We build robotic welding cells for metalworking subcontractors and need a floor-standing six-axis robot arm for gas-shielded arc welding. The parts are small brackets and frames on a positioner. The arm must weave between clamps, reach both ends of a seam and move quickly between welds.

The arm works beside spatter, dust and fume, so loose cables near the torch soon fail. Our fitters set it down by crane on the cell's frame. Operators change torches during a shift and expect the old program to fit. After a holiday shutdown the arm must still know where each axis stands. It must hold its pose when power is lost.

Our control cabinet supplies 200 V three-phase drive power and 24 V for brakes, through one power and one signal cable at the rear.

| Need | Target or limit |
|---|---|
| Load at the tool face, torch included | 6 kg, centred up to 100 mm ahead of the face and 100 mm off its axis |
| Reach, first axis to wrist centre | 951 mm |
| Turn about the first axis | at least 300° |
| Speed, first three axes / last three | at least 180 / 350 °/s |
| Repeatability | ±0.1 mm |
| Wire tip after a torch change | within 0.5 mm |
| Mass with torch | at most 160 kg |
| Foot with rear sockets | within 400 × 450 mm |
| Enclosure | IP54 |
| Axis positions kept without power | 90 days |
| Fixing to the cell | four M16 screws on a 275 mm square |
| Tool face | ISO 9409-1-40-4-M6 |
| Torch | 36 mm shank with a 4 mm key, 16 mm cable |
| Volume | 400 a year |

---

**What the load asks of each axis**

The worst static case is the arm stretched out level with 6 kg at the tool. I estimate 9 kg for the upper arm, 22 kg for the elbow with its drives, 6 kg for the forearm and 3 kg for the wrist. About the shoulder (J2) this gives (9×0.18 + 22×0.40 + 6×0.69 + 3×0.83 + 6×1.0) × 9.81 = about 230 N m. The same sum about the elbow (J3) gives about 80 N m.

At the wrist, a load 100 mm ahead of the face and 100 mm off axis lies 224 mm from the wrist centre, because the face is 100 mm out. That is 6 × 9.81 × 0.224 = 13 N m on J4 or J5, plus about 1 N m for the wrist itself. J6 sees 6 × 9.81 × 0.1 = 5.9 N m.

**Getting 951 mm from a compact arm**

J2 stands 150 mm ahead of J1 and 450 mm above the foot. The upper arm is 360 mm long. The wrist centre lies 430 mm ahead of the elbow and 100 mm above it, so the reach is 150 + 360 + √(430² + 100²) = 951 mm.

A parallel linkage could move the J3 motor and reducer down to the turret. Together they weigh 7.9 kg, so the shoulder would be relieved of 7.9 × 0.36 × 9.81 = 28 N m out of 230. This does not repay the extra bars and bearings, nor the elbow travel they take away. A plain serial arm it is.

**Thirteen leads through a turning waist**

A solid J1 reducer with its motor on the axis is simplest, but the harness would then sweep 340° round the outside of a drum of 155 mm radius. That is over 0.9 m of moving cable in the spatter. I use a hollow cycloidal reducer of 56 mm bore, with the motor beside the axis on a 24 to 76 spur pair. A fixed steel tube of 44 mm bore guides the leads and keeps the grease in. The power connector's modules, 37 mm across corners, pass through it.

The loop lies in the base with 760 mm between clips, so ±170° twists it 224° per metre, for which the leads must be rated. A hardened pin under the turret meets a bent steel stop just beyond each end of travel.

**Drives against loads**

Joint torque is motor torque × ratio × efficiency.

- J1: 4 N m × 102.9 × 0.8 × 0.98 = about 325 N m, all of it for acceleration.
- J2: 4 × 105 × 0.8 = about 335 N m against 230.
- J3: 2.4 × 81 × 0.8 = 155 N m against 80.
- J4: 0.64 × 60 × 0.7 × 0.98 = 26 N m against 14.
- J5: 0.32 × 80 × 0.7 × 0.97 = 17.4 N m against 14.
- J6: 0.32 × 50 × 0.7 = 11 N m against 5.9.

J1 to J3 use cycloidal reducers, which carry the links on their own main bearings. J4 to J6 use lighter strain-wave units with crossed roller bearings. Every motor has a spring-applied brake.

**Keeping the wrist slim and its cables hidden**

Leads along the outside of the forearm would catch on clamps. J4 is therefore hollow as well: a 2 to 1 spur pair drives a 29 mm bore unit, and four leads pass through a 21 mm tube.

A J5 motor on its own axis would add 92 mm of body outside the fork. I put it inside the forearm and drive the reducer by a toothed belt on 151.5 mm centres. The belt cover ends 94 mm from the middle plane. The other prong holds a hollow pivot of 30 mm bore, on which the wrist turns in a ball bearing. The J6 leads enter there, after two turns under the cover that wind and unwind as J5 moves.

**Castings where shape matters, plate where it doesn't**

At 400 a year, sand casting suits the six hollow bodies. Each needs draft and, on most machined faces, 3 mm of stock; all but the upper arm and the wrist also need cores. Base and turret are cast iron, since their weight sits low. Upper arm, elbow, forearm and wrist are A356 aluminium in temper T6. At its waist the upper arm has a section modulus of about 80 cm³, so J2's peak of 1,000 N m bends it to about 13 MPa, against a fatigue strength of some 60 MPa. Iron would add over 10 kg for strength that is not needed.

The screws decide more. Eight M12 on a 110 mm circle hold the arm to J2 at 58 kN each. With friction of 0.15 they carry 8 × 58 × 0.15 × 55 = 3,800 N m. Under a bare head the aluminium would see 58,000 / 111 = 520 MPa, so hardened 24 mm washers bring it to 190 MPa. That is near the alloy's yield, but even half the preload carries 1,900 N m.

Covers, gearbox lid and torch arm are milled from 6061. Guards, panel and harness plates are laser-cut steel, bent where needed. Hubs and tubes are turned from C45. The gears are hobbed from 16MnCr5 and case-hardened, with only their centring bores ground. Gaskets are cut from sheet.

**Joints that go back where they were**

A pilot centres each link on its reducer, and at the reducer's output one pin clocks it. The pin is either a diamond or sits in a radial slot, so it never fights the pilot. V grooves on both links take a gauge at the zero of J2 to J6; J1 has a pin above a groove.

The torch sits in a keyed clamp, and dowels and keys locate the mount. An insulating disc keeps welding current off the wrist bearings.

**Harness, supply and memory**

From the turret, the leads for the arm climb its outer face in cloth sleeves, clamped at both ends of each loop. The J3 loop is 330 mm long and needs 300 mm at either end of travel.

The rear panel carries a 36-contact power socket, a 37-pole signal socket and a box of four AA cells. The encoders draw 0.6 mA, so 90 days take 0.6 × 2,160 h = 1.3 Ah of the roughly 2 Ah in alkaline cells.

**Building and servicing it**

The base takes the J1 reducer, tube, floor and stop. The turret is lowered on, followed by the J1 and J2 drives and the upper arm. The elbow is built on the bench and joined to the arm. Forearm, wrist and J5 drive follow, then the harness, the J6 drive, covers and torch. Four M10 eye bolts in the foot lift the folded robot; each bears 170 kg at 45°. J1 to J4 have grease nipples. The belt is reached under one cover.

**Check against the brief**

- Load: met on static torque; J5 is tightest at 14 of 17.4 N m. The tilting load on the reducers' bearings is to be tested.
- Reach: met, 951 mm.
- First-axis turn: met, 340° against 300°.
- Speed: met, 200, 200 and 260 °/s against 180, then 400, 400 and 720 °/s against 350. J2's motor allows 4,000 × 6 / 105 = 229 °/s.
- Repeatability: to be tested. The J1 pair, as hobbed, allows 0.14 / 76 / 32.5 × 951 = 0.05 mm at full reach.
- Torch change: to be tested. Play at the torch key gives 0.07 / 19 × 53 = ±0.2 mm at the tip.
- Mass: met by estimate, about 140 of 160 kg.
- Foot and sockets: met, 324 × 408 mm within 400 × 450.
- IP54: to be tested, once the J4 and J5 reducers are specified with output seals.
- Positions kept: met with fresh cells, by the sum above.
- Holding without power: brakes on all six axes; to be tested under load.
- Cell fixing, tool face, torch and supply: met, with M16 on 275 mm, ISO 9409-1-40-4-M6, a keyed 36 mm clamp, and one power and one signal socket.
- Volume: the processes are chosen for 400 a year; not costed.

Some weak spots stay open. Only J1 has a hard stop, and a full-speed crash crumples it, so it must then be changed. J2 and J3 need stops or safety-rated limits; the buyer must say if the cabinet has these. The controller must limit J2, J3 and J5 further where arm or torch could strike the robot. The J1 and J4 tooth flanks are not ground, and must be if repeatability falls short. The J3 loop has only 30 mm to spare, and must be lengthened if it pulls tight. The torch cable runs outside, open to spatter, and needs a balancer in the cell that gives up to 300 mm of slack; both are to be put to the buyer. The cells must be changed with the robot switched on, and whoever does it stands within the arm's reach. A stop button must therefore be pressed and the gate left open, which keeps the motors' supply off and the brakes closed; that the drivers in the cabinet still feed the encoders then is to be checked; if not, they need a supply from ahead of the contactors.

design.py (build123d, millimetres) builds the pieces and their assembly, and ends with product, the parts list, where each made piece names the folder of its shop programs. Its other words: bodies: what moves as one, the first standing still; joins: how the copies of a body hold; joints: a tree, each at 0 in the pose drawn; flexible: thin and springy; couples: gears, screws, belts and cables; cables: drawn only; order: each copy with the way it comes from, and how far; show: about six seconds of the product at work; stands: false if it is held, hung or bolted down; mounted: what a wall, door or bench holds; hosted: borne by the machine named in part_of; part_of: the larger machine; yearly: how many are made in a year; spec: the ratings, loads, sizes and flows of such a product; drives: what moves each axis; tools: tool points with their payload; unit: two parts of one bought reducer or screw. Part 1 of 5:

FILE: design.py
"""Six-axis arc-welding robot, 6 kg, 951 mm reach, with a gooseneck MIG torch.

Each link has its own frame: x forward, y to the robot's left, z up, with the upper arm upright and the forearm level.
"""
import functools
import math
from typing import NamedTuple

from build123d import *


# ---------------------------------------------------------------- axes
SHOULDER_X, SHOULDER_Z, ARM_L, ELBOW_RISE, FOREARM_L, FLANGE_L = 150, 450, 360, 100, 430, 100
J1, J2, J3, J4, J5, J6 = -27, 58, 2.5, 21, -56, -15
RANGES = {"J1": (-170, 170), "J2": (-90, 160), "J3": (-78, 180), "J4": (-190, 190), "J5": (-140, 140), "J6": (-360, 360)}
TORCH_AT, TORCH_LEAN = (118, 0, 109), 25

FRAME_TOP = 20  # the robot is bolted to the frame of its cell, which lies on the floor and takes the anchors
BASE = Pos(0, 0, FRAME_TOP) * Rot(0, 0, -90)
TURRET = BASE * Rot(0, 0, J1)
ARM = TURRET * Pos(SHOULDER_X, 0, SHOULDER_Z) * Rot(0, J2, 0)
ELBOW = ARM * Pos(0, 0, ARM_L) * Rot(0, -J3, 0)
FOREARM = ELBOW * Pos(FOREARM_L, 0, ELBOW_RISE) * Rot(J4, 0, 0)
WRIST = FOREARM * Rot(0, -J5, 0)
TOOL = WRIST * Pos(FLANGE_L, 0, 0) * Rot(J6, 0, 0)
TORCH_ON_TOOL = Pos(TORCH_AT) * Rot(0, TORCH_LEAN, 0)
TORCH = TOOL * TORCH_ON_TOOL

# ---------------------------------------------------------------- holes and folds, as the shop reads them
PITCH = {3: 0.5, 4: 0.7, 5: 0.8, 6: 1, 8: 1.25, 10: 1.5, 12: 1.75, 16: 2}
CLEAR = {3: 3.4, 4: 4.5, 5: 5.5, 6: 6.6, 8: 9, 10: 11, 12: 13.5, 16: 18}
HEAD = {3: (5.5, 2.5), 4: (7, 3), 5: (8.5, 4), 6: (10, 5), 8: (13, 6), 10: (16, 8), 12: (18, 10), 16: (24, 14)}  # ISO 4762: head, key
SINK = {3: 6.5, 4: 8, 5: 10, 6: 11, 8: 15, 10: 18, 12: 20, 16: 30}
STOCK, DRAFT = 3, 1.5  # machining allowance and draft of the sand castings
TOOLING = 6.6  # holes by which a casting is screwed to the mill's plate
SLIP, PILOT = 0.04, 0.02  # under their H7 seats: a turned spigot, and the ground h6 spigot of a motor or reducer
GROOVE_W, GROOVE_DEEP, CORD, FACE_RING, J3_RING = 3, 1.5, 2, 115, 74  # face grooves, and the bores of their O-rings
PRESS, GLUE = 0.02, 0.03  # a dowel's hole is reamed so much under size, and a glued seat has so much play in diameter
SLOT_RUN = 2  # a dowel's slot is so much longer than wide
DIAMOND_LAND, DIAMOND_WAIST, DIAMOND_HEAD = 0.2, 0.7, 0.995  # head of a diamond pin, in diameters of its shank
GASKET_T, GASKET_GAP = 1, 0.8  # as cut, and as squeezed
WASHER = {4: (4.3, 9, 0.8), 6: (6.4, 12, 1.6), 10: (10.5, 20, 2), 12: (13, 24, 2.5)}  # ISO 7089
END_WASHER = {5: (5.3, 20, 3), 6: (6.4, 30, 4)}  # they draw the pinions against the shoulders of their shafts
LOCK_NUT = {4: (7, 3.2, 6.8, 5), 5: (8, 4.7, 7.2, 6.2)}  # ISO 10511: across the flats, their height, collar, height
COPPER_RING = (8.2, 11.5, 1)  # DIN 7603, under the M8 grease plugs
CENTRE = [(0, 0)]
UP = (Align.CENTER, Align.CENTER, Align.MIN)


class Holes(NamedTuple):
    """Holes along an axis, from the level of their mouth to that of their end. Spots are (y, z), (x, z) or (x, y)."""
    axis: str
    spots: list
    mouth: float
    end: float
    d: float
    tap: bool = False
    sink: tuple = ()  # counterbore: diameter, level of its floor
    lead: float = 0  # lead-in chamfer

    @property
    def way(self):
        return 1 if self.end > self.mouth else -1

    @property
    def drilled(self):
        return self.end + self.way * 3 * PITCH[self.d] if self.tap else self.end


def tap_drill(m):
    return round(m - PITCH[m] + 0.01, 1)


def tapped(axis, spots, m, mouth, end):
    return Holes(axis, spots, mouth, end, m, tap=True)


def cleared(axis, spots, m, mouth, end, floor=None):
    return Holes(axis, spots, mouth, end, CLEAR[m], sink=() if floor is None else (SINK[m], floor))


def seat(axis, spot, d, mouth, end, lead=0.8):
    return Holes(axis, [spot], mouth, end, d, lead=lead)


class Dowel(NamedTuple):
    """Pins that clock a joint: pressed into the piece behind its face, sliding in the one that way points to."""
    axis: str
    spots: list
    level: float
    way: int
    d: int
    length: int
    kind = "Dowel"

    @property
    def name(self):
        return f"{self.kind} {self.d}x{self.length}"

    @property
    def tight(self):
        return Holes(self.axis, self.spots, self.level, self.level - self.way * (self.length / 2 + 1), self.d - PRESS)

    @property
    def sliding(self):
        return Holes(self.axis, self.spots, self.level, self.level + self.way * self.length / 2, self.d)


class Diamond(Dowel):
    """A pin beside a pilot. The reliefs of its head look along the radius, so that the pilot alone centres the joint and the pin only clocks it."""
    kind = "Diamond pin"


class Slot(NamedTuple):
    """The seat of a dowel beside a pilot. It points at the pilot's axis, to the same end."""
    pin: Dowel
    centre: tuple = (0, 0)

    @property
    def width(self):
        return self.pin.d + PILOT

    @property
    def angle(self):
        return angle_of(self.pin.spots[0], self.centre)


class Mark(NamedTuple):
    """A zero mark: a radial V groove in a face. At an axis' zero one knife-edge gauge drops into the marks of both its links."""
    axis: str
    centre: tuple
    angle: float
    radii: tuple
    level: float
    floor: float


class Clip(NamedTuple):
    """A P-clip: bore, width of its band, screw. Its eye lies so far beside the screw, and so high above its seat."""
    d: int
    w: int
    screw: int
    t: float = 2

    @property
    def eye(self):
        return self.d / 2 + self.t + self.w / 2 + 1, self.d / 2 + self.t


HARNESS_CLIP, TRUNK_CLIP, WRIST_CLIP = Clip(28, 15, 6), Clip(16, 12, 5), Clip(10, 12, 5)  # they grip all thirteen leads, those of the arm, and those of the wrist


class Panel(NamedTuple):
    """A flat of a sheet piece: corners (u, v) or (u, v, radius) anticlockwise, or the radius of a disc; holes (u, v, d) or slots (u, v, d, length), its folds and its windows."""
    corners: list
    holes: list = []
    folds: list = []
    windows: list = []


class Fold(NamedTuple):
    """A bend that starts on the edge from a to b, up for a positive angle. Its panel has u from b toward a and v outward."""
    a: tuple
    b: tuple
    angle: float
    panel: Panel


def polar(r, angle, centre=(0, 0)):
    return centre[0] + r * math.cos(math.radians(angle)), centre[1] + r * math.sin(math.radians(angle))


def angle_of(spot, centre=(0, 0)):
    return math.degrees(math.atan2(spot[1] - centre[1], spot[0] - centre[0]))


def circle_of(pcd, angles, centre=(0, 0), first=0):
    """Spots on a bolt circle: at the angles given, or so many evenly spaced."""
    angles = [360 * k / angles for k in range(angles)] if isinstance(angles, int) else angles
    return [polar(pcd / 2, first + a, centre) for a in angles]


def corners_of(du, dv, centre=(0, 0)):
    return [(centre[0] + su * du, centre[1] + sv * dv) for su, sv in ((1, 1), (-1, 1), (-1, -1), (1, -1))]


def both_sides(*spots):
    return [(u, s * v) for u, v in spots for s in (1, -1)]


# ---------------------------------------------------------------- bought drives
class Servo(NamedTuple):
    side: float
    across: float  # over the four cut corners of the body
    flange: float
    pcd: float
    screw: int
    pilot: float
    pilot_h: float
    shaft: float
    shaft_l: float
    stator_l: float
    brake_l: float
    cap: float
    cap_l: float
    key: tuple  # width, length, depth in the shaft, depth in the hub
    end_screw: int

    @property
    def shoulder(self):
        """Diameter and level of the step in the shaft."""
        return self.shaft + 3, self.pilot_h + 1


LARGE = Servo(130, 130, 14, 145, 8, 110, 4, 22, 40, 102, 38, 84, 44, (6, 32, 3.5, 2.8), 6)  # J1 and J2
MEDIUM = Servo(80, 78, 10, 90, 6, 70, 3, 16, 35, 82, 33, 62, 30, (5, 25, 3, 2.3), 5)  # J3
FLAT = Servo(80, 78, 10, 90, 6, 70, 3, 14, 30, 62, 36, 62, 30, (5, 20, 3, 2.3), 5)  # J4
SMALL = Servo(40, 39, 5, 46, 3, 30, 2.5, 8, 22, 50, 24, 38, 18, (), 0)  # J5 and J6
SHAFT_FLAT = 0.5  # on the 8 mm shafts, for the set screws
POWER_PLUG, LIGHT_PLUG, SIGNAL_PLUG = (23, 32, 56), (17, 22, 36), (16, 20, 32)  # thread, body, height; no power plug fits an encoder


class Cycloid(NamedTuple):
    flange: float
    flange_h: float
    spigot: float
    spigot_h: float
    cord: float  # of the O-ring in the spigot
    body: float
    body_h: float
    carrier: float
    face: float
    pcd: float
    screw: int
    out_spots: list
    out_screw: int
    cranks: list
    shank: float  # of the input gear
    tip: float
    motor: float  # from the seat back to the motor's face
    ratio: int
    dowel: tuple  # radius, angle, diameter, length


J2_TURN, J3_TURN = 10, 5  # the carriers' screw groups, from the arm's cross direction
J2_OUT_ANGLES, J3_OUT_ANGLES = [a + h for h in (0, 180) for a in (43, 69, 111, 137)], [a + h for h in (0, 180) for a in (-36, 0, 36)]
J2_OUT_PCD, J2_PLUG_PCD, J3_OUT_PCD, CASE_SCREWS = 110, 104, 69, 16
J2_UNIT = Cycloid(190, 17, 160, 10, 3, 160, 63, 135, 70, 175, 8, circle_of(J2_OUT_PCD, J2_OUT_ANGLES), 12, circle_of(J2_PLUG_PCD, 2), 35, 58, 35, 105, (J2_OUT_PCD / 2, 90, 10, 20))
J3_UNIT = Cycloid(145, 18, 124, 8, 2.5, 120, 38, 92, 58, 135, 6, circle_of(J3_OUT_PCD, J3_OUT_ANGLES), 10, circle_of(58, 2, first=90), 25, 40, 33, 81, (J3_OUT_PCD / 2, 63, 8, 16))

# J1: hollow cycloidal unit, levels above the feet
J1_CASE_D, J1_SPIGOT_D, J1_CARRIER_D, J1_INPUT_D, J1_BORE, J1_RATIO = 240, 200, 180, 80, 56, 32.5
J1_CARRIER_Z, J1_CASE_Z, TABLE_Z, J1_SPIGOT_Z, J1_INPUT_Z = 213, 220, 278, 286, 293
J1_CARRIER_SPOTS, J1_CRANK_SPOTS, J1_INPUT_SPOTS = circle_of(140, 9), circle_of(148, 3, first=60), circle_of(68, 6)
J1_CASE_SPOTS = circle_of(220, [22.5 * k for k in (2, 3, 4, 5, 6, 7, 8, 9, 13, 14)])
J1_MODULE, J1_PINION_TEETH, J1_GEAR_TEETH, J1_MOTOR_ANGLE = 2, 24, 76, 250
J1_MOTOR = polar(J1_MODULE * (J1_PINION_TEETH + J1_GEAR_TEETH) / 2, J1_MOTOR_ANGLE)
J1_CARRIER_DOWEL, J1_CASE_DOWEL = Diamond("Z", circle_of(140, [100]), J1_CARRIER_Z, 1, 10, 20), Dowel("Z", circle_of(220, [337.5]), TABLE_Z, 1, 10, 20)
BACKLASH = 0.07  # off each tooth as hobbed: the flanks aren't ground, and hardening takes part of it back

# J4: hollow strain wave unit of size 25, levels along the forearm from J3
J4_AXIS = (0, ELBOW_RISE)
J4_FLANGE_D, J4_BODY_D, J4_OUT_D, J4_INPUT_D, J4_BORE, J4_RATIO = 115, 90, 76, 42, 29, 30
J4_INPUT_X, J4_BODY_X, J4_SEAT_X, J4_FLANGE_X, J4_OUT_X = 113.5, 119.5, 147, 156, 168
J4_CASE_PCD, J4_OUT_SPOTS, J4_INPUT_SPOTS = 102, circle_of(57, 12, first=15), circle_of(35.5, 6)
J4_MODULE, J4_PINION_TEETH, J4_GEAR_TEETH, J4_MOTOR_ANGLE, J4_MOTOR_X = 1.5, 34, 68, 156, 79
J4_MOTOR = polar(J4_MODULE * (J4_PINION_TEETH + J4_GEAR_TEETH) / 2, J4_MOTOR_ANGLE, J4_AXIS)
HUB_DOWEL = Diamond("X", circle_of(68, 1), J4_OUT_X, -1, 4, 8)

# J5: flat strain wave unit of size 17, levels across the fork
J5_FLANGE_D, J5_BODY_D, J5_OUT_D, J5_RATIO = 76, 60, 50, 80
J5_OUT_Y, J5_BODY_Y, J5_SEAT_Y, J5_BACK_Y = -40, -45.5, -57, -65
J5_CASE_SPOTS, J5_OUT_SPOTS = circle_of(68, 8, first=22.5), circle_of(30, 6)
J5_DOWEL = Diamond("Y", circle_of(41, [30]), J5_OUT_Y, -1, 4, 8)
BELT_PITCH, BELT_TEETH, BELT_W, PULLEY_TEETH = 3, 125, 9, 24  # HTD 3M
J5_MOTOR = (-BELT_PITCH * (BELT_TEETH - PULLEY_TEETH) / 2, 0)
PULLEY_Y, PULLEY_HUB, PULLEY_RIM, PULLEY_FACE = -69.5, 7.5, 1.2, 10.3

# J6: strain wave unit of size 17, levels from the wrist centre
J6_CASE_D, J6_SPIGOT_D, J6_OUT_D, J6_RATIO = 88, 56, 68, 50
J6_SEAT_X, J6_CASE_X, J6_OUT_X = 55, 79, 84
J6_CASE_SPOTS, J6_OUT_SPOTS = circle_of(79, 16, first=11.25), circle_of(60, 6, first=30)
J6_DOWEL = Diamond("X", circle_of(60, 1), J6_OUT_X, -1, 4, 8)

# ---------------------------------------------------------------- base
FOOT, FOOT_UNDER, FOOT_TOP, FOOT_PAD, PAD_CUT = 324, 8, 22, 64, 36
DRUM_FOOT_R, DRUM_TOP_R, DRUM_TOP, DRUM_WALL, DECK_UNDER = 158, 151, 218, 9, 196
BOX_BACK, BOX_HALF, BOX_TOP = -205, 88, 168  # connector box
WINDOW_HALF, WINDOW_Z = 66, (36, 146)
DENT_X, DENT_Z, DENT_FLOOR = (10, 74), (141, 175), 130
PLAQUE_HALF, PLAQUE_Z = 40, (58, 134)
TUBE1_D, TUBE1_BORE, TUBE1_FLANGE_D, TUBE1_FLANGE_T, TUBE1_TOP = 50, 44, 84, 6, 326
STOP_X, STOP_W, STOP_T, STOP_FOOT, STOP_LEG, STOP_SLOPE, STOP_SCREW_Y = 133, 22, 5, 24, 42, 75, 36
ANCHOR_SPOTS, ANCHOR_SEAT = corners_of(137.5, 137.5), FOOT_TOP - 2  # M16 anchors on a 275 square
TUBE1_SPOTS = circle_of(68, 4, first=45)
# Four M10 eye bolts in the foot take the slings, with the arm folded over the base (J1 0, J2 -35, J3 -70, J5 -60); they come out again once it stands.
EYE_SPOTS, EYE_SEAT_D, FOOT_PINS = corners_of(108, 148), 26, [(148, -108), (-148, 108)]
DRAIN_X, DRAIN_Z, DRAIN_RIB, STUD_Z = -149, 205, (11, DECK_UNDER - 1), 16.5  # grease outlet of J1 and outside earth screw, at the rear
MARK_AT = (164, 8)
BASE_MARK = Mark("Z", (0, 0), angle_of(MARK_AT), (146, 156), DRUM_TOP, DRUM_TOP - 1.5)  # under the turret's zero pin
PANEL_Z, PANEL_T, PANEL_IN = sum(WINDOW_Z) / 2, 4, BOX_BACK - GASKET_GAP
PANEL_OUT = PANEL_IN - PANEL_T
FLOOR_T = 1.5  # the sheet that closes the base from below
FLOOR_SPOTS = circle_of(310.5, [0, 45, 90, 135, 225, 270, 315]) + both_sides((-198, 55))
PANEL_SPOTS = corners_of(75, 50, (0, PANEL_Z))
BASE_HOLES = {
    "anchor": Holes("Z", ANCHOR_SPOTS, FOOT_TOP, 0, CLEAR[16], sink=(SINK[16], ANCHOR_SEAT)),
    "carrier seat": seat("Z", (0, 0), J1_CARRIER_D, DRUM_TOP, J1_CARRIER_Z),
    "tube seat": seat("Z", (0, 0), TUBE1_D, DECK_UNDER, J1_CARRIER_Z),
    "carrier": cleared("Z", J1_CARRIER_SPOTS, 10, DECK_UNDER, J1_CARRIER_Z),
    "tube": tapped("Z", TUBE1_SPOTS, 5, J1_CARRIER_Z, DECK_UNDER - STOCK - 2),
    "tooling": Holes("Z", corners_of(86, 151), FOOT_UNDER, FOOT_TOP, TOOLING),
    "stop": tapped("Z", both_sides((STOP_X, STOP_SCREW_Y)), 8, DRUM_TOP, DRUM_TOP - 13),
    "floor": tapped("Z", FLOOR_SPOTS, 4, FOOT_UNDER, FOOT_UNDER + 9),
    "panel": tapped("X", PANEL_SPOTS, 5, BOX_BACK, BOX_BACK + 11),
    "dowel": J1_CARRIER_DOWEL.tight,
    "eye bolts": tapped("Z", EYE_SPOTS, 10, FOOT_TOP, -1)._replace(sink=(EYE_SEAT_D, ANCHOR_SEAT)),
    "foot pins": Holes("Z", FOOT_PINS, 0, 12, 10),
    "drain well": Holes("Z", J1_CRANK_SPOTS[1:2], J1_CARRIER_Z, DRAIN_Z - 4, 8),
    "drain way": Holes("X", [(0, DRAIN_Z)], DRAIN_X, J1_CRANK_SPOTS[1][0], 6.8),
    "drain plug": tapped("X", [(0, DRAIN_Z)], 8, DRAIN_X, DRAIN_X + 14),
    "earth": tapped("X", [(0, STUD_Z)], 6, BOX_BACK, BOX_BACK + 8),
}
DECK_BOSS_D = 166


def keyhole(r, back, half):
    """The plan of the drum and the connector box: a circle that runs out at 45 degrees into a box."""
    side = [(r, r, r - 0.5), (-r * math.tan(math.radians(22.5)), r, r - 0.5), (half - r * math.sqrt(2), half, 10), (back, half, 8)]
    return side + [(x, -y, c) for x, y, c in side[::-1]]


FLOOR = Panel(keyhole(161, BOX_BACK + 1, BOX_HALF + 2), [(*s, CLEAR[4]) for s in FLOOR_SPOTS])
FLOOR_PLANE = Plane.XY.offset(FOOT_UNDER - FLOOR_T)

# connector panel
POWER_AT, POWER_FLANGE, POWER_WINDOW, POWER_PITCH = (0, 60), (56.5, 21.5), (43, 17.5), (51.5, 16)  # half sizes of a bulkhead housing of size 16B
MODULE_Y, MODULE_SIZE = [14.6 * (1.5 - k) for k in range(4)], (14.4, 34)
SIGNAL_AT, SOCKET_HOLE, SOCKET_PITCH = (-32, 120), 36, 20
SOCKET_SPOTS = corners_of(*POWER_PITCH, POWER_AT) + corners_of(SOCKET_PITCH, SOCKET_PITCH, SIGNAL_AT)
BATTERY_AT, BATTERY_SIZE = (34, 122), (58, 54, 34)
BATTERY_SPOTS = [(BATTERY_AT[0], BATTERY_AT[1] + s * 21) for s in (1, -1)]
BOARD_AT, BOARD_SIZE, BOARD_CORNER, BOARD_T, STANDOFF_D, STANDOFF_L = (33, 119), (56, 44), 2, 1.6, 4.2, 20
BOARD_SPOTS, BOARD_IN, BOARD_OUT = corners_of(23.5, 17.5), (17, 0), (-17, 0)
STANDOFF_SPOTS = [(BOARD_AT[0] + u, BOARD_AT[1] + v) for u, v in BOARD_SPOTS]
EARTH_SPOTS, TERMINAL_T, TERMINAL_L, TERMINAL_D = [(8, 88), (56, 88)], 1.2, 16, 5  # for the panel's own wire, and for the upper arm's
BASE_POST_AT, BASE_POST_L = (-40, 88), 80
PANEL = Panel([(u, v, 6) for u, v in corners_of(83, 66, (0, PANEL_Z))],
              [*((*s, CLEAR[5]) for s in PANEL_SPOTS), (*SIGNAL_AT, SOCKET_HOLE), (*BATTERY_AT, 10), (*BASE_POST_AT, CLEAR[6])],
              windows=[[(u, v, 2) for u, v in corners_of(*POWER_WINDOW, POWER_AT)]])
PANEL_HOLES = {
    "sockets": tapped("X", SOCKET_SPOTS + BATTERY_SPOTS, 4, PANEL_OUT, PANEL_IN + 1.5),
    "earth": tapped("X", EARTH_SPOTS, 4, PANEL_OUT, PANEL_IN + 1.5),
    "standoffs": Holes("X", STANDOFF_SPOTS, PANEL_OUT, PANEL_IN, STANDOFF_D),
}
STOP_HALF = 3 * STOP_T * math.sin(math.radians(STOP_SLOPE)) + STOP_LEG * math.cos(math.radians(STOP_SLOPE))


def strip(length, angle=0, then=None, width=STOP_W):
    return Panel([(0, 0), (width, 0), (width, length), (0, length)], [], [Fold((width, length), (0, length), angle, then)] if then else [])


# A hardened pin under the turret meets the stop a degree past each end of J1, 20 below its peak. It holds the drive's peak torque;
# a crash at full speed (220 J) crumples it before the pin can ride over, and it is changed.
STOP = strip(STOP_FOOT, STOP_SLOPE, strip(STOP_LEG, -2 * STOP_SLOPE, strip(STOP_LEG, STOP_SLOPE, strip(STOP_FOOT))))
STOP_HOLES = cleared("Z", BASE_HOLES["stop"].spots, 8, DRUM_TOP, DRUM_TOP + STOP_T)
STOP_PLANE = Plane((STOP_X - STOP_W / 2, -STOP_FOOT - STOP_HALF, DRUM_TOP))

# ---------------------------------------------------------------- turret
TABLE_R, TABLE_TOP, TABLE_SEAT, PAD_TOP, PAD_FACED_X = 153, 320, 313, 336, -12
PAD = [(-124, 0), (-121, -128), (-110, -143), (-4, -176), (14, -168), (52, -66), (56, 0), (50, 34), (-20, 38), (-28, 72), (-92, 72), (-121, 34)]
SHOULDER = (SHOULDER_X, SHOULDER_Z)
CHEEK_R, CHIN_X, CHEEK_FACE, J2_MOTOR_Y = 108, 182, 25, 25 - J2_UNIT.motor
CHEEK_LEFT, CHEEK_RIGHT, CHEEK_EDGE = 53, -46, 4
CHEEK_SECTION = [(CHEEK_RIGHT, 265), (CHEEK_LEFT, 265), (CHEEK_LEFT, 285, 20), (CHEEK_FACE + STOCK, 400, 60), (CHEEK_FACE + STOCK, 570), (J2_MOTOR_Y - STOCK, 570), (J2_MOTOR_Y - STOCK, 372, 20), (CHEEK_RIGHT, 290, 20)]
TABLE_FRONT = 110  # the flat that the upper arm passes at 160 degrees
GEAR_ROOM_D, GEAR_ROOM_TOP = 163, 307
SEAL1, SEAL4 = (TUBE1_D, 65, 8), (25, 40, 7)  # on the J1 and J4 cable tubes: shaft, bore, width
GUARD_Y, GUARD_T, GUARD_SPOTS = 44, 4, [(-40, 61), (-62, 61)]
LUG = Dowel("Z", [(-STOP_X - 2, 0)], TABLE_Z, -1, 16, 50)
RIM_POCKET, RIM_ANGLES = (123, 143, 308), [(48, 69), (81, 129), (141, 170), (190, 228), (272, 309)]  # cored from below, between ribs: radii, roof
CHEEK_ROOM = [(123, 260), (148, 260), (148, 300, 6), (181, 300, 8), (208, 352, 5), (150, 342, 60), (100, 356, 60), (50, 398, 4), (50, 317, 8), (123, 317, 6)]
CHEEK_ROOM_SECTION = [(CHEEK_RIGHT + 11, 255), (CHEEK_LEFT - 10, 255), (CHEEK_LEFT - 10, 285, 10), (CHEEK_FACE - 7, 405), (J2_MOTOR_Y + 7, 405), (J2_MOTOR_Y + 7, 370, 30), (CHEEK_RIGHT + 11, 290, 10)]
CHEEK_MARK = Mark("Y", SHOULDER, 0, (94, 112), CHEEK_FACE + STOCK, CHEEK_FACE + 0.5)
GUARD_POST_AT, GUARD_POST_L, GUARD_CLIP_AT = (-HARNESS_CLIP.eye[0], 364), 30, (-84, 377)
J1_NIPPLE, J1_VENT, J2_NIPPLE = (-68, 8), (5, 70), (SHOULDER_X, SHOULDER_Z + 74)
J1_MOTOR_SPOTS = circle_of(LARGE.pcd, 4, J1_MOTOR, J1_MOTOR_ANGLE + 45)
J2_MOTOR_SPOTS = circle_of(LARGE.pcd, 4, SHOULDER, 45)
J2_CASE_SPOTS = circle_of(J2_UNIT.pcd, CASE_SCREWS, SHOULDER)
TURRET_HOLES = {
    "spigot seat": seat("Z", (0, 0), J1_SPIGOT_D, TABLE_Z, J1_SPIGOT_Z + 0.5, 1),
    "gear room": seat("Z", (0, 0), GEAR_ROOM_D, TABLE_Z, GEAR_ROOM_TOP, 0),
    "tube way": seat("Z", (0, 0), TUBE1_D + 6, GEAR_ROOM_TOP, PAD_TOP + 2 * STOCK, 0),
    "tube seal": seat("Z", (0, 0), SEAL1[1], GEAR_ROOM_TOP, GEAR_ROOM_TOP + SEAL1[2] + 1),
    "J1 motor face": seat("Z", J1_MOTOR, 172, PAD_TOP + 2 * STOCK, PAD_TOP, 0),
    "tooling": Holes("Z", circle_of(282, (75, 135, 315)), TABLE_Z, TABLE_TOP, TOOLING),
    "J1 pilot": seat("Z", J1_MOTOR, LARGE.pilot, PAD_TOP, PAD_TOP - LARGE.pilot_h - 1),
    "pinion room": seat("Z", J1_MOTOR, 58, PAD_TOP, J1_SPIGOT_Z - 0.5, 0),
    "J1 motor": tapped("Z", J1_MOTOR_SPOTS, 8, PAD_TOP, PAD_TOP - 18),
    "case": cleared("Z", J1_CASE_SPOTS, 10, PAD_TOP, TABLE_Z, TABLE_SEAT),
    "guard": tapped("Z", GUARD_SPOTS, 6, PAD_TOP, PAD_TOP - 14),
    "J1 nipple": tapped("Z", [J1_NIPPLE], 6, PAD_TOP, PAD_TOP - 9),
    "J1 grease way": Holes("Z", [J1_NIPPLE], PAD_TOP, GEAR_ROOM_TOP, 5),
    "J1 vent": tapped("Z", [J1_VENT], 8, TABLE_TOP, GEAR_ROOM_TOP - 2.5)._replace(sink=(SINK[8], TABLE_TOP - 2)),
    "lug": LUG.tight,
    "mark": Holes("Z", [MARK_AT], TABLE_Z, TABLE_Z + 14, 8 + GLUE),
    "ring room": seat("Y", SHOULDER, J2_UNIT.flange + 5, CHEEK_LEFT, CHEEK_FACE, 0),
    "J2 seat": seat("Y", SHOULDER, J2_UNIT.spigot, CHEEK_FACE, CHEEK_FACE - J2_UNIT.spigot_h - 1, 1),
    "J2 case": tapped("Y", J2_CASE_SPOTS, 8, CHEEK_FACE, CHEEK_FACE - 15),
    "motor face": seat("Y", SHOULDER, 172, CHEEK_RIGHT, J2_MOTOR_Y, 0),
    "J2 pilot": seat("Y", SHOULDER, LARGE.pilot, J2_MOTOR_Y, CHEEK_FACE - J2_UNIT.spigot_h - 1),  # cut through with the reducer's seat, so that the two run true within 0.01
    "J2 motor": tapped("Y", J2_MOTOR_SPOTS, 8, J2_MOTOR_Y, J2_MOTOR_Y + 18),
    "J2 nipple": tapped("Y", [J2_NIPPLE], 6, J2_MOTOR_Y, J2_MOTOR_Y + 9),
    "J2 grease way": Holes("Y", [J2_NIPPLE], J2_MOTOR_Y, CHEEK_FACE, 5),
}
TURRET_SLOT = Slot(J1_CASE_DOWEL)
GUARD_LOW, GUARD_HIGH, GUARD_FOOT_X = PAD_TOP + 2 * GUARD_T, 470, (-92, -30)
GUARD = Panel([(-104, GUARD_LOW, 4), (36, GUARD_LOW, 4), (36, GUARD_HIGH, 4), (-96, GUARD_HIGH, 4)], [(*GUARD_POST_AT, CLEAR[6])], [
    Fold((GUARD_FOOT_X[0], GUARD_LOW), (GUARD_FOOT_X[1], GUARD_LOW), -90,
         Panel([(0, 0), (62, 0), (62, 19, 4), (0, 19, 4)], []))])
GUARD_HOLES = {"foot": cleared("Z", GUARD_SPOTS, 6, PAD_TOP, PAD_TOP + GUARD_T), "clip": tapped("Y", [GUARD_CLIP_AT], 5, GUARD_Y, GUARD_Y + GUARD_T + 1.5)}
GUARD_PLANE = Plane.XZ.offset(-GUARD_Y - GUARD_T)

# ---------------------------------------------------------------- upper arm
ARM_ROWS = [(0, 100, 58, 140), (55, 91, 67, 140), (110, 78, 82, 142), (170, 67, 86, 147), (240, 59, 89, 153), (300, 59, 96, 156), (ARM_L, 61, 98, 156)]  # z, half width, inner and outer face
ARM_PARTING, ARM_BEVEL, ARM_WEB = 112, (11, 16), (108, 118)
CHANNEL_HALF, CHANNEL_Z, CHANNEL_BOSSES = 32, (78, 292), [(-26, 84), (26, 84)]
# Beyond J3 = 110 the harness lies between arm and elbow: the inner pocket is open to the rear, and leaves 27 for its 16
PASSAGE_Z, PASSAGE_EDGE = 226, 3
PLATE_Y, PLATE_T, PLATE_SPOTS = 156, 3, corners_of(41.5, 12, (0, 204))
J2_HUB, J3_HUB = (0, 0), (0, ARM_L)
J2_FACE_Y, J2_BOLT_Y = CHEEK_FACE + J2_UNIT.face, 134
ELBOW_FACE, J3_BOLT_Y, J3_PLUG_Y = 58, 151, 143
J3_FACE_Y = ELBOW_FACE + J3_UNIT.face
J2_BOLT_SPOTS, J2_PLUG_SPOTS = circle_of(J2_OUT_PCD, J2_OUT_ANGLES, J2_HUB, J2_TURN), circle_of(J2_PLUG_PCD, 2, J2_HUB, J2_TURN)
J3_BOLT_SPOTS = circle_of(J3_OUT_PCD, J3_OUT_ANGLES, J3_HUB, J3_TURN)
J2_WASHER_Y, J3_RELIEF_Y, ARM_EARTH_AT = J2_BOLT_Y - 5, ARM_ROWS[-1][2] + 1.5, (-8, 212)
J2_DOWEL, J3_DOWEL = (Dowel("Y", [polar(unit.dowel[0], turn - unit.dowel[1], hub)], level, 1, *unit.dowel[2:])
                      for unit, turn, hub, level in ((J2_UNIT, J2_TURN, J2_HUB, J2_FACE_Y), (J3_UNIT, J3_TURN, J3_HUB, J3_FACE_Y)))
J2_SLOT, J3_SLOT = Slot(J2_DOWEL, J2_HUB), Slot(J3_DOWEL, J3_HUB)
ARM_MARKS = [Mark("Y", J2_HUB, 0, (80, 104), ARM_ROWS[0][2], ARM_ROWS[0][2] + 2.5), Mark("Y", J3_HUB, 180, (50, 66), J3_RELIEF_Y, J3_RELIEF_Y + 1.5)]
ARM_HOLES = {
    "J2 seat": seat("Y", J2_HUB, J2_UNIT.carrier, J2_FACE_Y - 4, J2_FACE_Y),
    "J3 relief": seat("Y", J3_HUB, J3_UNIT.body + 8, J3_RELIEF_Y - 6, J3_RELIEF_Y, 0),  # 3.5 clear of the turning case
    "J3 seat": seat("Y", J3_HUB, J3_UNIT.carrier, J3_RELIEF_Y, J3_FACE_Y),
    "J2 recess": seat("Y", J2_HUB, 138, ARM_ROWS[0][3] + 2, J2_BOLT_Y, 0),
    "J3 recess": seat("Y", J3_HUB, 92, ARM_ROWS[-1][3] + 2, J3_BOLT_Y, 0),
    "J3 dish": seat("Y", J3_HUB, 42, J3_BOLT_Y, J3_PLUG_Y, 2),
    "J2 bolts": Holes("Y", J2_BOLT_SPOTS, J2_BOLT_Y, J2_FACE_Y, CLEAR[12], sink=(WASHER[12][1] + 2, J2_WASHER_Y)),
    "J3 bolts": cleared("Y", J3_BOLT_SPOTS, 10, J3_BOLT_Y, J3_FACE_Y),
    "earth seat": seat("Y", ARM_EARTH_AT, 36, ARM_WEB[1] + 1, ARM_WEB[1] - 1.5, 0),
    "earth": tapped("Y", [ARM_EARTH_AT], 4, ARM_WEB[1] - 1.5, ARM_WEB[0] - 2),
    "J2 plugs": tapped("Y", J2_PLUG_SPOTS, 8, J2_BOLT_Y, J2_BOLT_Y - 14),
    "J2 grease ways": Holes("Y", J2_PLUG_SPOTS, J2_BOLT_Y, J2_FACE_Y, 6.8),
    "J3 plug": tapped("Y", [J3_HUB], 8, J3_PLUG_Y, J3_PLUG_Y - 14),
    "J3 grease way": Holes("Y", [J3_HUB], J3_PLUG_Y, J3_FACE_Y, 6.8),
    "plate": tapped("Y", PLATE_SPOTS, 8, PLATE_Y, PLATE_Y - 15),
    "tooling": Holes("Y", corners_of(14, 75, (0, 200)), ARM_WEB[1], ARM_WEB[0], TOOLING),
}
CLAMP_PITCH, CLAMP_W, CLAMP_EAR, CLAMP_WINDOW, CLAMP_DEPTH = 44, 10, 7, (26, 13), 18
CLAMP_Z, PLATE_TOP, PLATE_KINK, CLAMP_V, CLAMP_PAD_T = 149, 229, 50, 17, 6
CLAMP_HOLES = tapped("Y", [(-CLAMP_PITCH, 0), (CLAMP_PITCH, 0)], 4, 0, CLAMP_EAR + 1.5)
HARNESS_PLATE = Panel([(-49, 138, 3), (49, 138, 3), (57, 146, 3), (57, 170, 3), (50, 184, 3), (50, PLATE_TOP), (-50, PLATE_TOP), (-50, 184, 3), (-57, 170, 3), (-57, 146, 3)],
                      [*((*s, CLEAR[8]) for s in PLATE_SPOTS), *((s * CLAMP_PITCH, CLAMP_Z, CLEAR[4]) for s in (1, -1))],
                      [Fold((50, PLATE_TOP), (-50, PLATE_TOP), -PLATE_KINK,
                            Panel([(0, 0), (100, 0), (100, 25, 5), (0, 25, 5)], [(50 + s * CLAMP_PITCH, CLAMP_V, CLEAR[4]) for s in (1, -1)]))])
HARNESS_PLANE = Plane.XZ.offset(-PLATE_Y - PLATE_T)

# ---------------------------------------------------------------- elbow
ELBOW_PARTING, BARREL_R, BARREL_END, BARREL_END_R, MOTOR_WELL_R, ELBOW_SIDE, ELBOW_TOP = 48, 78, -45, 67, 59, 53, 186
OCTAGON = [(48, 33), (86, 35), (112, 62), (112, 142), (48, 193), (-40, 191), (-116, 150), (-116, 105), (-40, 35)]
OCTAGON_R, OCTAGON_BACK, LID_X, LID_FRONT, LID_SPIGOT = 6, 118, 134, 178, 4
BULKHEAD = [(48, 36), (48, ELBOW_TOP), (-28, 184), (-104, 175), (-114, 165), (-114, 98), (-62, 66), (-30, 38)]
J3_MOTOR_Y, HOOD_Y, HOOD_T = ELBOW_FACE - J3_UNIT.motor, 66, 3
GEAR_CASE_D, GEAR_CASE_X = 110, 97
TUBE4_D, TUBE4_BORE, TUBE4_X, TUBE4_COLLAR = SEAL4[0], 21, 84, (29, 2)
TUBE4_SEAT, TUBE4_PRESS, TUBE4_LEAD = 26, 0.05, 2  # the bore of the hub, the interference in it, and the lead-in
LID_SPOTS, LID_SEAT = [(44, 180), (102, 137), (102, 68), (78, 44), (42, 43), (-38, 45), (-106, 110), (-107, 144), (-34, 178)], 162
LID_PLUG, LID_DOWEL, POST_AT = (-56, 152), Dowel("X", [(88, 100)], LID_X, 1, 8, 20), (143, 8)
LID_SLOT = Slot(LID_DOWEL, J4_AXIS)
HOOD_SPOTS, TIE_SPOT = [(5, 127), (18, 98)], (9, 83)
RING_PAD, RING_PAD_SPOT = [(20, 60), (66, -7), (88, -7), (90, 24), (76, 41), (45, 79), (20, 79)], (38, 72)  # raised in front of the J3 ring
TOP_SPOTS, LID_TOP_SPOTS, J4_NIPPLE = [(100, 18), (100, -18)], [(160, 20), (160, -20)], (124, 25)  # threads for equipment; the nipple is underneath
ELBOW_MARK, LID_MARK = Mark("Y", (0, 0), 180, (74.5, 82), ELBOW_FACE, ELBOW_FACE - 1.5), Mark("X", J4_AXIS, 45, (55, 68), LID_FRONT, LID_FRONT - 1)
J3_NIPPLE, MOTOR_RING, PORT_RING = (0, -49), (66, 2), (8, 1.5)  # O-rings on the J4 motor's pilot and round the grease way
J3_CASE_SPOTS, J3_MOTOR_SPOTS = circle_of(J3_UNIT.pcd, CASE_SCREWS), circle_of(MEDIUM.pcd, 4, first=45)
J4_MOTOR_SPOTS, J4_CASE_SPOTS = circle_of(FLAT.pcd, 4, J4_MOTOR, 45), circle_of(J4_CASE_PCD, 12, J4_AXIS)
ELBOW_HOLES = {
    "J3 face": seat("Y", (0, 0), 2 * BARREL_R + 3, ELBOW_FACE + STOCK, ELBOW_FACE, 0),
    "J3 seat": seat("Y", (0, 0), J3_UNIT.spigot, ELBOW_FACE, ELBOW_FACE - J3_UNIT.spigot_h - 1, 1),
    "J3 case": tapped("Y", J3_CASE_SPOTS, 6, ELBOW_FACE, ELBOW_FACE - 14),
    "hood": tapped("Y", HOOD_SPOTS, 6, HOOD_Y, HOOD_Y - 15),
    "J3 motor face": seat("Y", (0, 0), 110, J3_MOTOR_Y - STOCK, J3_MOTOR_Y, 0),
    "J3 pilot": seat("Y", (0, 0), MEDIUM.pilot, J3_MOTOR_Y, ELBOW_FACE - J3_UNIT.spigot_h - 1, 0.5),  # bored through with the reducer's seat, as at J2
    "J3 motor": tapped("Y", J3_MOTOR_SPOTS, 6, J3_MOTOR_Y, J3_MOTOR_Y + 12),
    "J3 nipple": tapped("Y", [J3_NIPPLE], 6, J3_MOTOR_Y, J3_MOTOR_Y + 9),
    "J3 grease way": Holes("Y", [J3_NIPPLE], ELBOW_FACE - J3_UNIT.spigot_h - 1, J3_MOTOR_Y, 5),
    "gear case": seat("X", J4_AXIS, GEAR_CASE_D, LID_X, GEAR_CASE_X),
    "J4 seal": seat("X", J4_AXIS, SEAL4[1], GEAR_CASE_X, GEAR_CASE_X - SEAL4[2]),
    "J4 way": seat("X", J4_AXIS, SEAL4[1] - 8, GEAR_CASE_X, J4_MOTOR_X - 8, 0),
    "lid": tapped("X", LID_SPOTS, 6, LID_X, LID_X - 19),
    "dowel": LID_DOWEL.tight,
    "grease way": Holes("X", [LID_PLUG], LID_X, LID_X - 16, 6.8, sink=(PORT_RING[0] + 2 * PORT_RING[1], LID_X - 0.8 * PORT_RING[1])),
    "J4 motor face": seat("X", J4_MOTOR, 109, J4_MOTOR_X - 8, J4_MOTOR_X, 0),
    "J4 pilot": seat("X", J4_MOTOR, FLAT.pilot, J4_MOTOR_X, J4_MOTOR_X + FLAT.pilot_h + 0.8 * MOTOR_RING[1]),
    "pinion room": seat("X", J4_MOTOR, 59, J4_MOTOR_X, J4_MOTOR_X + 41, 0),
    "J4 motor": tapped("X", J4_MOTOR_SPOTS, 6, J4_MOTOR_X, J4_MOTOR_X + 12),
    "J4 nipple": tapped("Z", [J4_NIPPLE], 6, 32, 43)._replace(sink=(12, 35.5)),
    "J4 grease way": Holes("Z", [J4_NIPPLE], 35.5, 54, 5),
    "pad": tapped("Y", [RING_PAD_SPOT], 5, ELBOW_FACE, ELBOW_FACE - 8),
    "top": tapped("Z", TOP_SPOTS, 6, ELBOW_TOP, ELBOW_TOP - 12),
}
LID_HOLES = {
    "hub room": seat("X", J4_AXIS, J4_FLANGE_D + 3, LID_FRONT, J4_SEAT_X),
    "reducer seat": seat("X", J4_AXIS, J4_BODY_D, J4_SEAT_X, LID_X - LID_SPIGOT),
    "reducer": tapped("X", J4_CASE_SPOTS, 4, J4_SEAT_X, J4_SEAT_X - 8.5),
    "screws": cleared("X", LID_SPOTS, 6, LID_FRONT, LID_X, LID_SEAT),
    "plug": tapped("X", [LID_PLUG], 8, LID_FRONT, LID_FRONT - 23)._replace(sink=(SINK[8], LID_FRONT - 9)),
    "grease way": Holes("X", [LID_PLUG], LID_FRONT, LID_X, 6.8),
    "post": tapped("Z", [POST_AT], 6, 194, 181)._replace(sink=(14, 191)),
    "top": tapped("Z", LID_TOP_SPOTS, 6, 193, 181),
}
POST_Z, POST_L, TORCH_CABLE_D = 191, 25, 16
TORCH_GUIDE = Clip(22, 15, 6)  # the torch's cable slides through it
HOOD_LOW, HOOD_HIGH, HOOD_BACK, HOOD_KNEE, HOOD_FRONT, LEG_X, LEG_LOW = 120, 172, -68, -6, 37, -2, 77
HOOD_HOLES, HOOD_LIP = [*((*s, CLEAR[6]) for s in HOOD_SPOTS), (*TIE_SPOT, CLEAR[4])], 6
TAB_Z, TAB_CLIP = (81, 105), (45, 87)  # a tab turned inward carries the clip where the J3 loop ends
HOOD = Panel([(HOOD_BACK, HOOD_LOW), (LEG_X, HOOD_LOW), (LEG_X, LEG_LOW, 2), (28, LEG_LOW + 3, 10), (28, 112, 4), (HOOD_FRONT, 120, 4), (HOOD_FRONT, HOOD_HIGH), (HOOD_KNEE, HOOD_HIGH)], HOOD_HOLES, [
    Fold((HOOD_FRONT, HOOD_HIGH), (HOOD_KNEE + 3, HOOD_HIGH), 90, Panel([(0, 0), (40, 0), (40, 86, 3), (0, 86, 3)], [(30, 11, 5)])),
    Fold(polar(3, 220, (HOOD_KNEE, HOOD_HIGH)), polar(6, 40, (HOOD_BACK, HOOD_LOW)), 90, Panel([(0, 0), (71.9, 0), (71.9, 70, 3), (0, 70, 3)])),
    Fold((HOOD_BACK + 6, HOOD_LOW), (LEG_X - 10, HOOD_LOW), -90, Panel([(0, 0), (50, 0), (50, HOOD_LIP, 3), (0, HOOD_LIP, 3)])),
    Fold((LEG_X, TAB_Z[1]), (LEG_X, TAB_Z[0]), 90, Panel([(0, 0), (24, 0), (24, 25, 3), (0, 25, 3)], [(TAB_CLIP[1] - TAB_Z[0], HOOD_Y - HOOD_T - TAB_CLIP[0], CLEAR[5])])),
    Fold((HOOD_FRONT, 125), (HOOD_FRONT, 168), 90, Panel([(0, 0), (43, 0), (43, 7, 3), (0, 7, 3)]))])
HOOD_PLANE = Plane.XZ.offset(-HOOD_Y - HOOD_T)
BRACKET = Panel([(LEG_X, LEG_LOW, 4), (28, LEG_LOW + 3, 10), (28, 138, 6), (LEG_X, 138, 4)], HOOD_HOLES,
                [Fold((LEG_X, 113), (LEG_X, 89), -90, Panel([(0, 0), (24, 0), (24, HOOD_LIP, 3), (0, HOOD_LIP, 3)]))])
BRACKET_PLANE = Plane.XZ.offset(-HOOD_Y - 2 * HOOD_T)

# ---------------------------------------------------------------- forearm, from the wrist centre
ROOT_X, ROOT_R, ROOT_T, ROOT_PILOT = LID_FRONT + 2 - FOREARM_L, 58, 9, 40
BEAM_X, BEAM_HALF, CROTCH_X, FORK_HALF, LEFT_FACE, RIGHT_FACE, NOSE_X, NOSE_R = -246, 42, -106, 46, 55, -66, 53, 14
ROOM_X, ROOM_HALF, ROOM_CORNER, ROOM_FLOOR, MOTOR_WINDOW, CROTCH_BEVEL = (-234, -118), 31, 12, -56, (53, 46), 6
WRIST_CLIP_AT, WRIST_CLIP_Y = (-215, WRIST_CLIP.eye[0]), -WRIST_CLIP.eye[1]  # on a boss behind the grommet
ROOT_DOWEL = Dowel("X", [(47, 0)], ROOT_X, 1, 6, 16)
ROOT_SLOT = Slot(ROOT_DOWEL)
FOREARM_MARKS = [Mark("X", (0, 0), 45, (53, 62), ROOT_X, ROOT_X + 1), Mark("Y", (0, 0), 90, (41, 46), LEFT_FACE, LEFT_FACE - 1)]  # J4 and J5
ROOT_SPOTS = circle_of(102, [72, 90, 108, 252, 270, 288])
LEFT_SPOTS, RIGHT_SPOTS = both_sides((-238, 36), (-112, 36)), both_sides((-196, 36), (-112, 36), (43, 32))
MOTOR_PLATE_SPOTS, MOTOR_PLATE_T, J5_MOTOR_SPOTS = corners_of(34, 20, J5_MOTOR), 3, circle_of(SMALL.pcd, 4, J5_MOTOR, 45)
GUTTER_Y, GUTTER_HALF, GUTTER_R, GUTTER_X = 51, 24, 33, -160  # the cable way in the left prong
GUTTER_OUTLINE = [(GUTTER_X, -GUTTER_HALF, 9), (0, -GUTTER_HALF, 9), (0, GUTTER_HALF, 9), (GUTTER_X, GUTTER_HALF, 9)]
PIVOT_D, PIVOT_BORE, PIVOT_FLANGE_D, PIVOT_T, PIVOT_SPOTS = 43, 30, 60, 3, circle_of(52, 4, first=45)
BEARING, BEARING_Y, FLOAT = (40, 52, 7), 36, 0.5  # 61808; the reducer locates the wrist, so the inner ring finds its own place on the pivot, where a retaining compound holds it
FOREARM_HOLES = {
    "pilot": seat("X", (0, 0), ROOT_PILOT, ROOT_X, ROOT_X + 3.5),
    "cable way": seat("X", (0, 0), 26, ROOT_X, ROOM_X[0] + 1, 0),
    "root": cleared("X", ROOT_SPOTS, 5, ROOT_X, ROOT_X + ROOT_T),
    "pivot seat": seat("Y", (0, 0), PIVOT_D, GUTTER_Y, FORK_HALF - 1, 0.5),
    "pivot": tapped("Y", PIVOT_SPOTS, 3, GUTTER_Y, FORK_HALF - 1.5),
    "left cover": tapped("Y", LEFT_SPOTS, 4, LEFT_FACE, LEFT_FACE - 12),
    "reducer room": seat("Y", (0, 0), J5_FLANGE_D + 1, RIGHT_FACE, J5_SEAT_Y, 0),
    "reducer seat": seat("Y", (0, 0), J5_BODY_D, J5_SEAT_Y, 1 - FORK_HALF, 0.5),
    "reducer": tapped("Y", J5_CASE_SPOTS, 3, J5_SEAT_Y, 1.5 - FORK_HALF),
    "right cover": tapped("Y", RIGHT_SPOTS, 4, RIGHT_FACE, RIGHT_FACE + 11),
    "motor plate": tapped("Y", MOTOR_PLATE_SPOTS, 4, RIGHT_FACE, RIGHT_FACE + 12),
    "clip": tapped("Y", [WRIST_CLIP_AT], 5, WRIST_CLIP_Y + STOCK + 1, WRIST_CLIP_Y - 10)._replace(sink=(20, WRIST_CLIP_Y)),
}
LEFT_OUT, LEFT_SEAT, LEFT_STEP_X, NOTCH_D, COVER_WALL = 65, 60.5, -229, 14, 2.5
RIGHT_OUT, RIGHT_SEAT, RIGHT_BACK, RIGHT_BEVEL = -94, -82, -206, 4
LEFT_IN, RIGHT_IN = LEFT_FACE, RIGHT_FACE - GASKET_GAP
# The cable cover has no screws at its nose. It lands on the casting, and a strip of closed-cell foam, squeezed by a third in a groove inside the screws, seals it
SEAL_LINE = [(-238, -35, 16), (-127, -35, 10), (-117, -29, 10), (-104, -29, 10), (-88, -37, 10), (37, -37, 36.9)]
SEAL_LINE += [(x, -z, r) for x, z, r in SEAL_LINE[::-1]]
SEAL_GROOVE, SEAL_STRIP = (5, 2), (4, 3)  # width and depth; width and thickness
BELT_ROOM = (-198, 22, 29.5)
LEFT_HOLES = cleared("Y", LEFT_SPOTS, 4, LEFT_SEAT, LEFT_IN)

RIGHT_HOLES = cleared("Y", RIGHT_SPOTS, 4, RIGHT_OUT, RIGHT_IN, RIGHT_SEAT)
MOTOR_PLATE = Panel([(u, v, 8) for u, v in corners_of(43, 27.5, J5_MOTOR)], [(*J5_MOTOR, SMALL.pilot + 0.3), *((*s, CLEAR[4], 8.5) for s in MOTOR_PLATE_SPOTS)])
MOTOR_PLATE_PLANE = Plane.XZ.offset(-RIGHT_FACE)
MOTOR_PLATE_HOLES = tapped("Y", J5_MOTOR_SPOTS, 3, RIGHT_FACE, RIGHT_FACE - MOTOR_PLATE_T - 1)
HUB_D, HUB_RECESS, HUB_PILOT_H, HUB_SEAT = 114, 2, 3, 174
HUB_FACE = FOREARM_L + ROOT_X
HUB_HOLES = {"reducer": cleared("X", J4_OUT_SPOTS, 4, HUB_FACE, J4_OUT_X, HUB_SEAT), "root": tapped("X", ROOT_SPOTS, 5, HUB_FACE, J4_OUT_X - HUB_RECESS - 2),
             "reducer dowel": HUB_DOWEL.tight._replace(mouth=HUB_FACE, end=J4_OUT_X), "root dowel": ROOT_DOWEL._replace(level=HUB_FACE).tight}

# ---------------------------------------------------------------- wrist
WRIST_BACK, WRIST_FACE, WRIST_HALF, WRIST_EDGE = -59, 44, (44.5, 48.5), 6
CAVITY_HALF, CAVITY_END, CAVITY_R, WRIST_INSIDE = (31, 36), -53, 12, -32
PLATE6_SPOTS, PLATE6_SPIGOT, PLATE6_SPIGOT_H, PLATE6_HALF, PLATE6_WAY = corners_of(36, 40), 76, 2.5, (44, 48), 26
J6_MOTOR_X, J6_MOTOR_SPOTS = WRIST_FACE - PLATE6_SPIGOT_H, circle_of(SMALL.pcd, 4, first=45)
WRIST_MARK, PLATE6_MARK = Mark("Y", (0, 0), 90, (40, 52), WRIST_HALF[0], WRIST_HALF[0] - 2.2), Mark("X", (0, 0), 90, (45, 51), J6_SEAT_X, J6_SEAT_X - 0.8)
TIE_X, TIE_BAND, J6_LEAD_Z = -11.5, (4.8, 1.2), (0, 7)  # a tie holds the leads to the J6 motor, ahead of their plugs
WRIST_HOLES = {
    "plate seat": seat("X", (0, 0), PLATE6_SPIGOT, WRIST_FACE, WRIST_FACE - 3, 0.5),
    "plate": tapped("X", PLATE6_SPOTS, 5, WRIST_FACE, WRIST_FACE - 11),
    "bearing": seat("Y", (0, 0), BEARING[1] - 0.02, WRIST_HALF[0], BEARING_Y, 1.8),
    "way": seat("Y", (0, 0), BEARING[1] - 4, WRIST_HALF[0], CAVITY_HALF[0] - 3, 0),
    "screw face": seat("Y", (0, 0), 42, 3 - CAVITY_HALF[0], WRIST_INSIDE, 0),
    "output seat": seat("Y", (0, 0), J5_OUT_D, -WRIST_HALF[0], J5_OUT_Y, 1.8),
    "output": cleared("Y", J5_OUT_SPOTS, 4, J5_OUT_Y, WRIST_INSIDE),
    "dowel": J5_DOWEL.tight,
}
PLATE6_HOLES = {
    "reducer seat": seat("X", (0, 0), J6_SPIGOT_D, J6_SEAT_X, J6_SEAT_X - 3.5, 0.5),
    "way": seat("X", (0, 0), PLATE6_WAY, J6_SEAT_X, J6_MOTOR_X, 0),
    "pilot": seat("X", (0, 0), SMALL.pilot, J6_MOTOR_X, J6_MOTOR_X + 3, 0.5),
    "corners": cleared("X", PLATE6_SPOTS, 5, J6_SEAT_X, WRIST_FACE),
    "reducer": tapped("X", J6_CASE_SPOTS, 3, J6_SEAT_X, J6_SEAT_X - 7),
    "motor": tapped("X", J6_MOTOR_SPOTS, 3, J6_MOTOR_X, J6_MOTOR_X + 6),
}

# ---------------------------------------------------------------- tool, from the flange's face
ISO_SPIGOT, ISO_SPIGOT_L, ISO_RECESS, ISO_DEPTH, ISO_SPOTS, ISO_DOWEL = 50, 6, 25, 6, circle_of(40, 4, first=45), (0, 20)  # ISO 9409-1-40-4-M6
TOOL_D, FLANGE_BACK, FLANGE_SHOULDER, FLANGE_SEAT = 72, J6_OUT_X - FLANGE_L, -ISO_SPIGOT_L, -10.5
INSULATOR_RIM, INSULATOR_FACE, INSULATOR_SEAT, CONE_SPOTS, CONE_PILOT = ISO_SPIGOT_L - 1, 16, 5.4, circle_of(58, 4, first=0), 24
CONE_BASE, CONE_RIM, CONE_TIP, CONE_TIP_D, STUB_D, STUB_END = 22, 26, 78, 17, 14, 104
INSULATOR_GROOVE = (4.5, 6, 0.6)  # from, to, depth
FLANGE_HOLES = {"reducer": cleared("X", J6_OUT_SPOTS, 4, FLANGE_SHOULDER, FLANGE_BACK, FLANGE_SEAT), "tool": tapped("X", ISO_SPOTS, 6, 0, FLANGE_BACK - 2), "dowel": Holes("X", [ISO_DOWEL], 0, -7, 6),
                "reducer dowel": J6_DOWEL.tight._replace(mouth=FLANGE_SHOULDER, end=FLANGE_BACK)}
FLANGE_MARK = Mark("X", (0, 0), 90, (34.5, 39), FLANGE_SHOULDER, FLANGE_SHOULDER - 0.8)
INSERT_D, INSERT_L, CONE_DOWEL = 8, 10, Dowel("X", circle_of(58, [22.5]), INSULATOR_FACE, -1, 4, 12)  # steel inserts take the cone's screws
INSULATOR_HOLES = {"flange": Holes("X", ISO_SPOTS, INSULATOR_FACE, 0, CLEAR[6], sink=(WASHER[6][1] + 0.5, INSULATOR_SEAT)), "cone": tapped("X", CONE_SPOTS, INSERT_D, INSULATOR_FACE, INSULATOR_FACE - INSERT_L - 2),
                   "dowel": Holes("X", [ISO_DOWEL], 0, 7, 6 - PRESS), "cone dowel": CONE_DOWEL.sliding}
BAR_HALF, BAR_X, BAR_END, BAR_GAP, CROSS_X = 11, (CONE_TIP, 108), -30, 27.5, 93
STUB_KEY, STUB_KEY_X = (4, 16, 2.5, 1.8), 90  # as the motors' keys
CONE_HOLES = {"screws": cleared("X", CONE_SPOTS, 5, CONE_BASE, INSULATOR_FACE), "cross": tapped("Y", [(CROSS_X, 0)], 6, STUB_D / 2, -STUB_D / 2 - 2), "dowel": CONE_DOWEL.tight}
COLLAR_D, COLLAR_BORE, COLLAR_X, EAR_HALF, EAR_TOP, SLIT, TONGUE_T, TONGUE_END = 46, 36, (-26, 4), 10, 38, 2, 10, -60
TORCH_KEY, COLLAR_KEYWAY = (4, 20, 1.8), (4.1, 2)  # the torch's own key (width, length, height) sets its neck in the collar's keyway (width, depth)
EAR_SPOTS, TONGUE_SPOTS = [(-19, 30), (-4, 30)], [(-16, -39), (-4, -48)]
TONGUE_DOWELS = Dowel("Y", [(-2, -35), (-12, -54)], -BAR_HALF, 1, 4, 12)
COLLAR_HOLES = {"ear": cleared("Y", EAR_SPOTS, 5, EAR_HALF, 0), "ear thread": tapped("Y", EAR_SPOTS, 5, 0, -EAR_HALF - 2),
                "tongue": tapped("Y", TONGUE_SPOTS, 5, -BAR_HALF, -BAR_HALF - TONGUE_T - 2), "dowels": TONGUE_DOWELS.tight}


def on_tool(s, t):
    """A point of the torch's plane, along and across its axis, in the tool's frame."""
    p = (TORCH_ON_TOOL * Pos(s, 0, t)).position
    return p.X, p.Z


def bar_end(x):
    return x, TORCH_AT[2] - (BAR_GAP + (x - TORCH_AT[0]) * math.sin(math.radians(TORCH_LEAN))) / math.cos(math.radians(TORCH_LEAN))


BAR = [(BAR_X[0], BAR_END), (BAR_X[1] - 3, BAR_END), (BAR_X[1], 0), bar_end(BAR_X[1]), bar_end(BAR_X[0] + 5), (BAR_X[0], 90)]
BAR_SPOTS, BAR_PINS, BAR_SEAT = [on_tool(*s) for s in TONGUE_SPOTS], [on_tool(*s) for s in TONGUE_DOWELS.spots], 5
BAR_HOLES = {"stub": Holes("X", CENTRE, BAR_X[0], BAR_X[1] + 1, STUB_D), "cross": cleared("Y", [(CROSS_X, 0)], 6, BAR_HALF, 0), "clamp": cleared("Y", BAR_SPOTS, 5, BAR_HALF, -BAR_HALF, BAR_SEAT),
             "dowel": TONGUE_DOWELS.sliding._replace(spots=BAR_PINS[:1])}
BAR_SLOT = Slot(TONGUE_DOWELS._replace(spots=BAR_PINS[1:]), BAR_PINS[0])  # the first dowel is the pilot
NECK_D, NECK_STRAIGHT, NECK_R, NECK_BEND, NOZZLE_L, TORCH_TOP, SPRING_L = 16, 65, 150, 27, 68, -135, 108
NECK_END = Pos(NECK_STRAIGHT, 0, -NECK_R) * Rot(0, NECK_BEND, 0) * Pos(0, 0, NECK_R)

# ---------------------------------------------------------------- harness
TURRET_LEADS = [(6.9, 5.1, 10), (-0.2, 10.3, 6), (6.9, -5.1, 10), (-0.2, -10.3, 6)]  # power and signal of J1 and J2 in the harness clips: x, y, diameter
TRUNK_LEADS = [(-0.7, 0, 1.5, 7), (3.3, -4.5, 8.5, 5), (3.3, 4.5, 14.5, 5), (5.6, 0, 20.5, 5),  # of J3 to J6, and the arm's earth wire: place in the bundle, place in a flat row, diameter
               (-1, -6, -5, 4), (-4.5, -4, -15, 4), (-4.5, 4, -20, 4), (-1, 6, -10, 4), (-6.1, 0, -23.8, 3.5)]
WRIST_LEADS = corners_of(2.05, 2.05)  # those of J5 and J6 in the J4 tube
TRUNK_X, SPREAD, GROMMET_T, GRIP = -5.2, 1.45, 4, 0.9  # the bundles spread where they pass a grommet, whose holes are a tenth under the leads and seal on them
ALL_LEADS = [*TURRET_LEADS, *((TRUNK_X - v, u, d) for u, v, _, d in TRUNK_LEADS)]
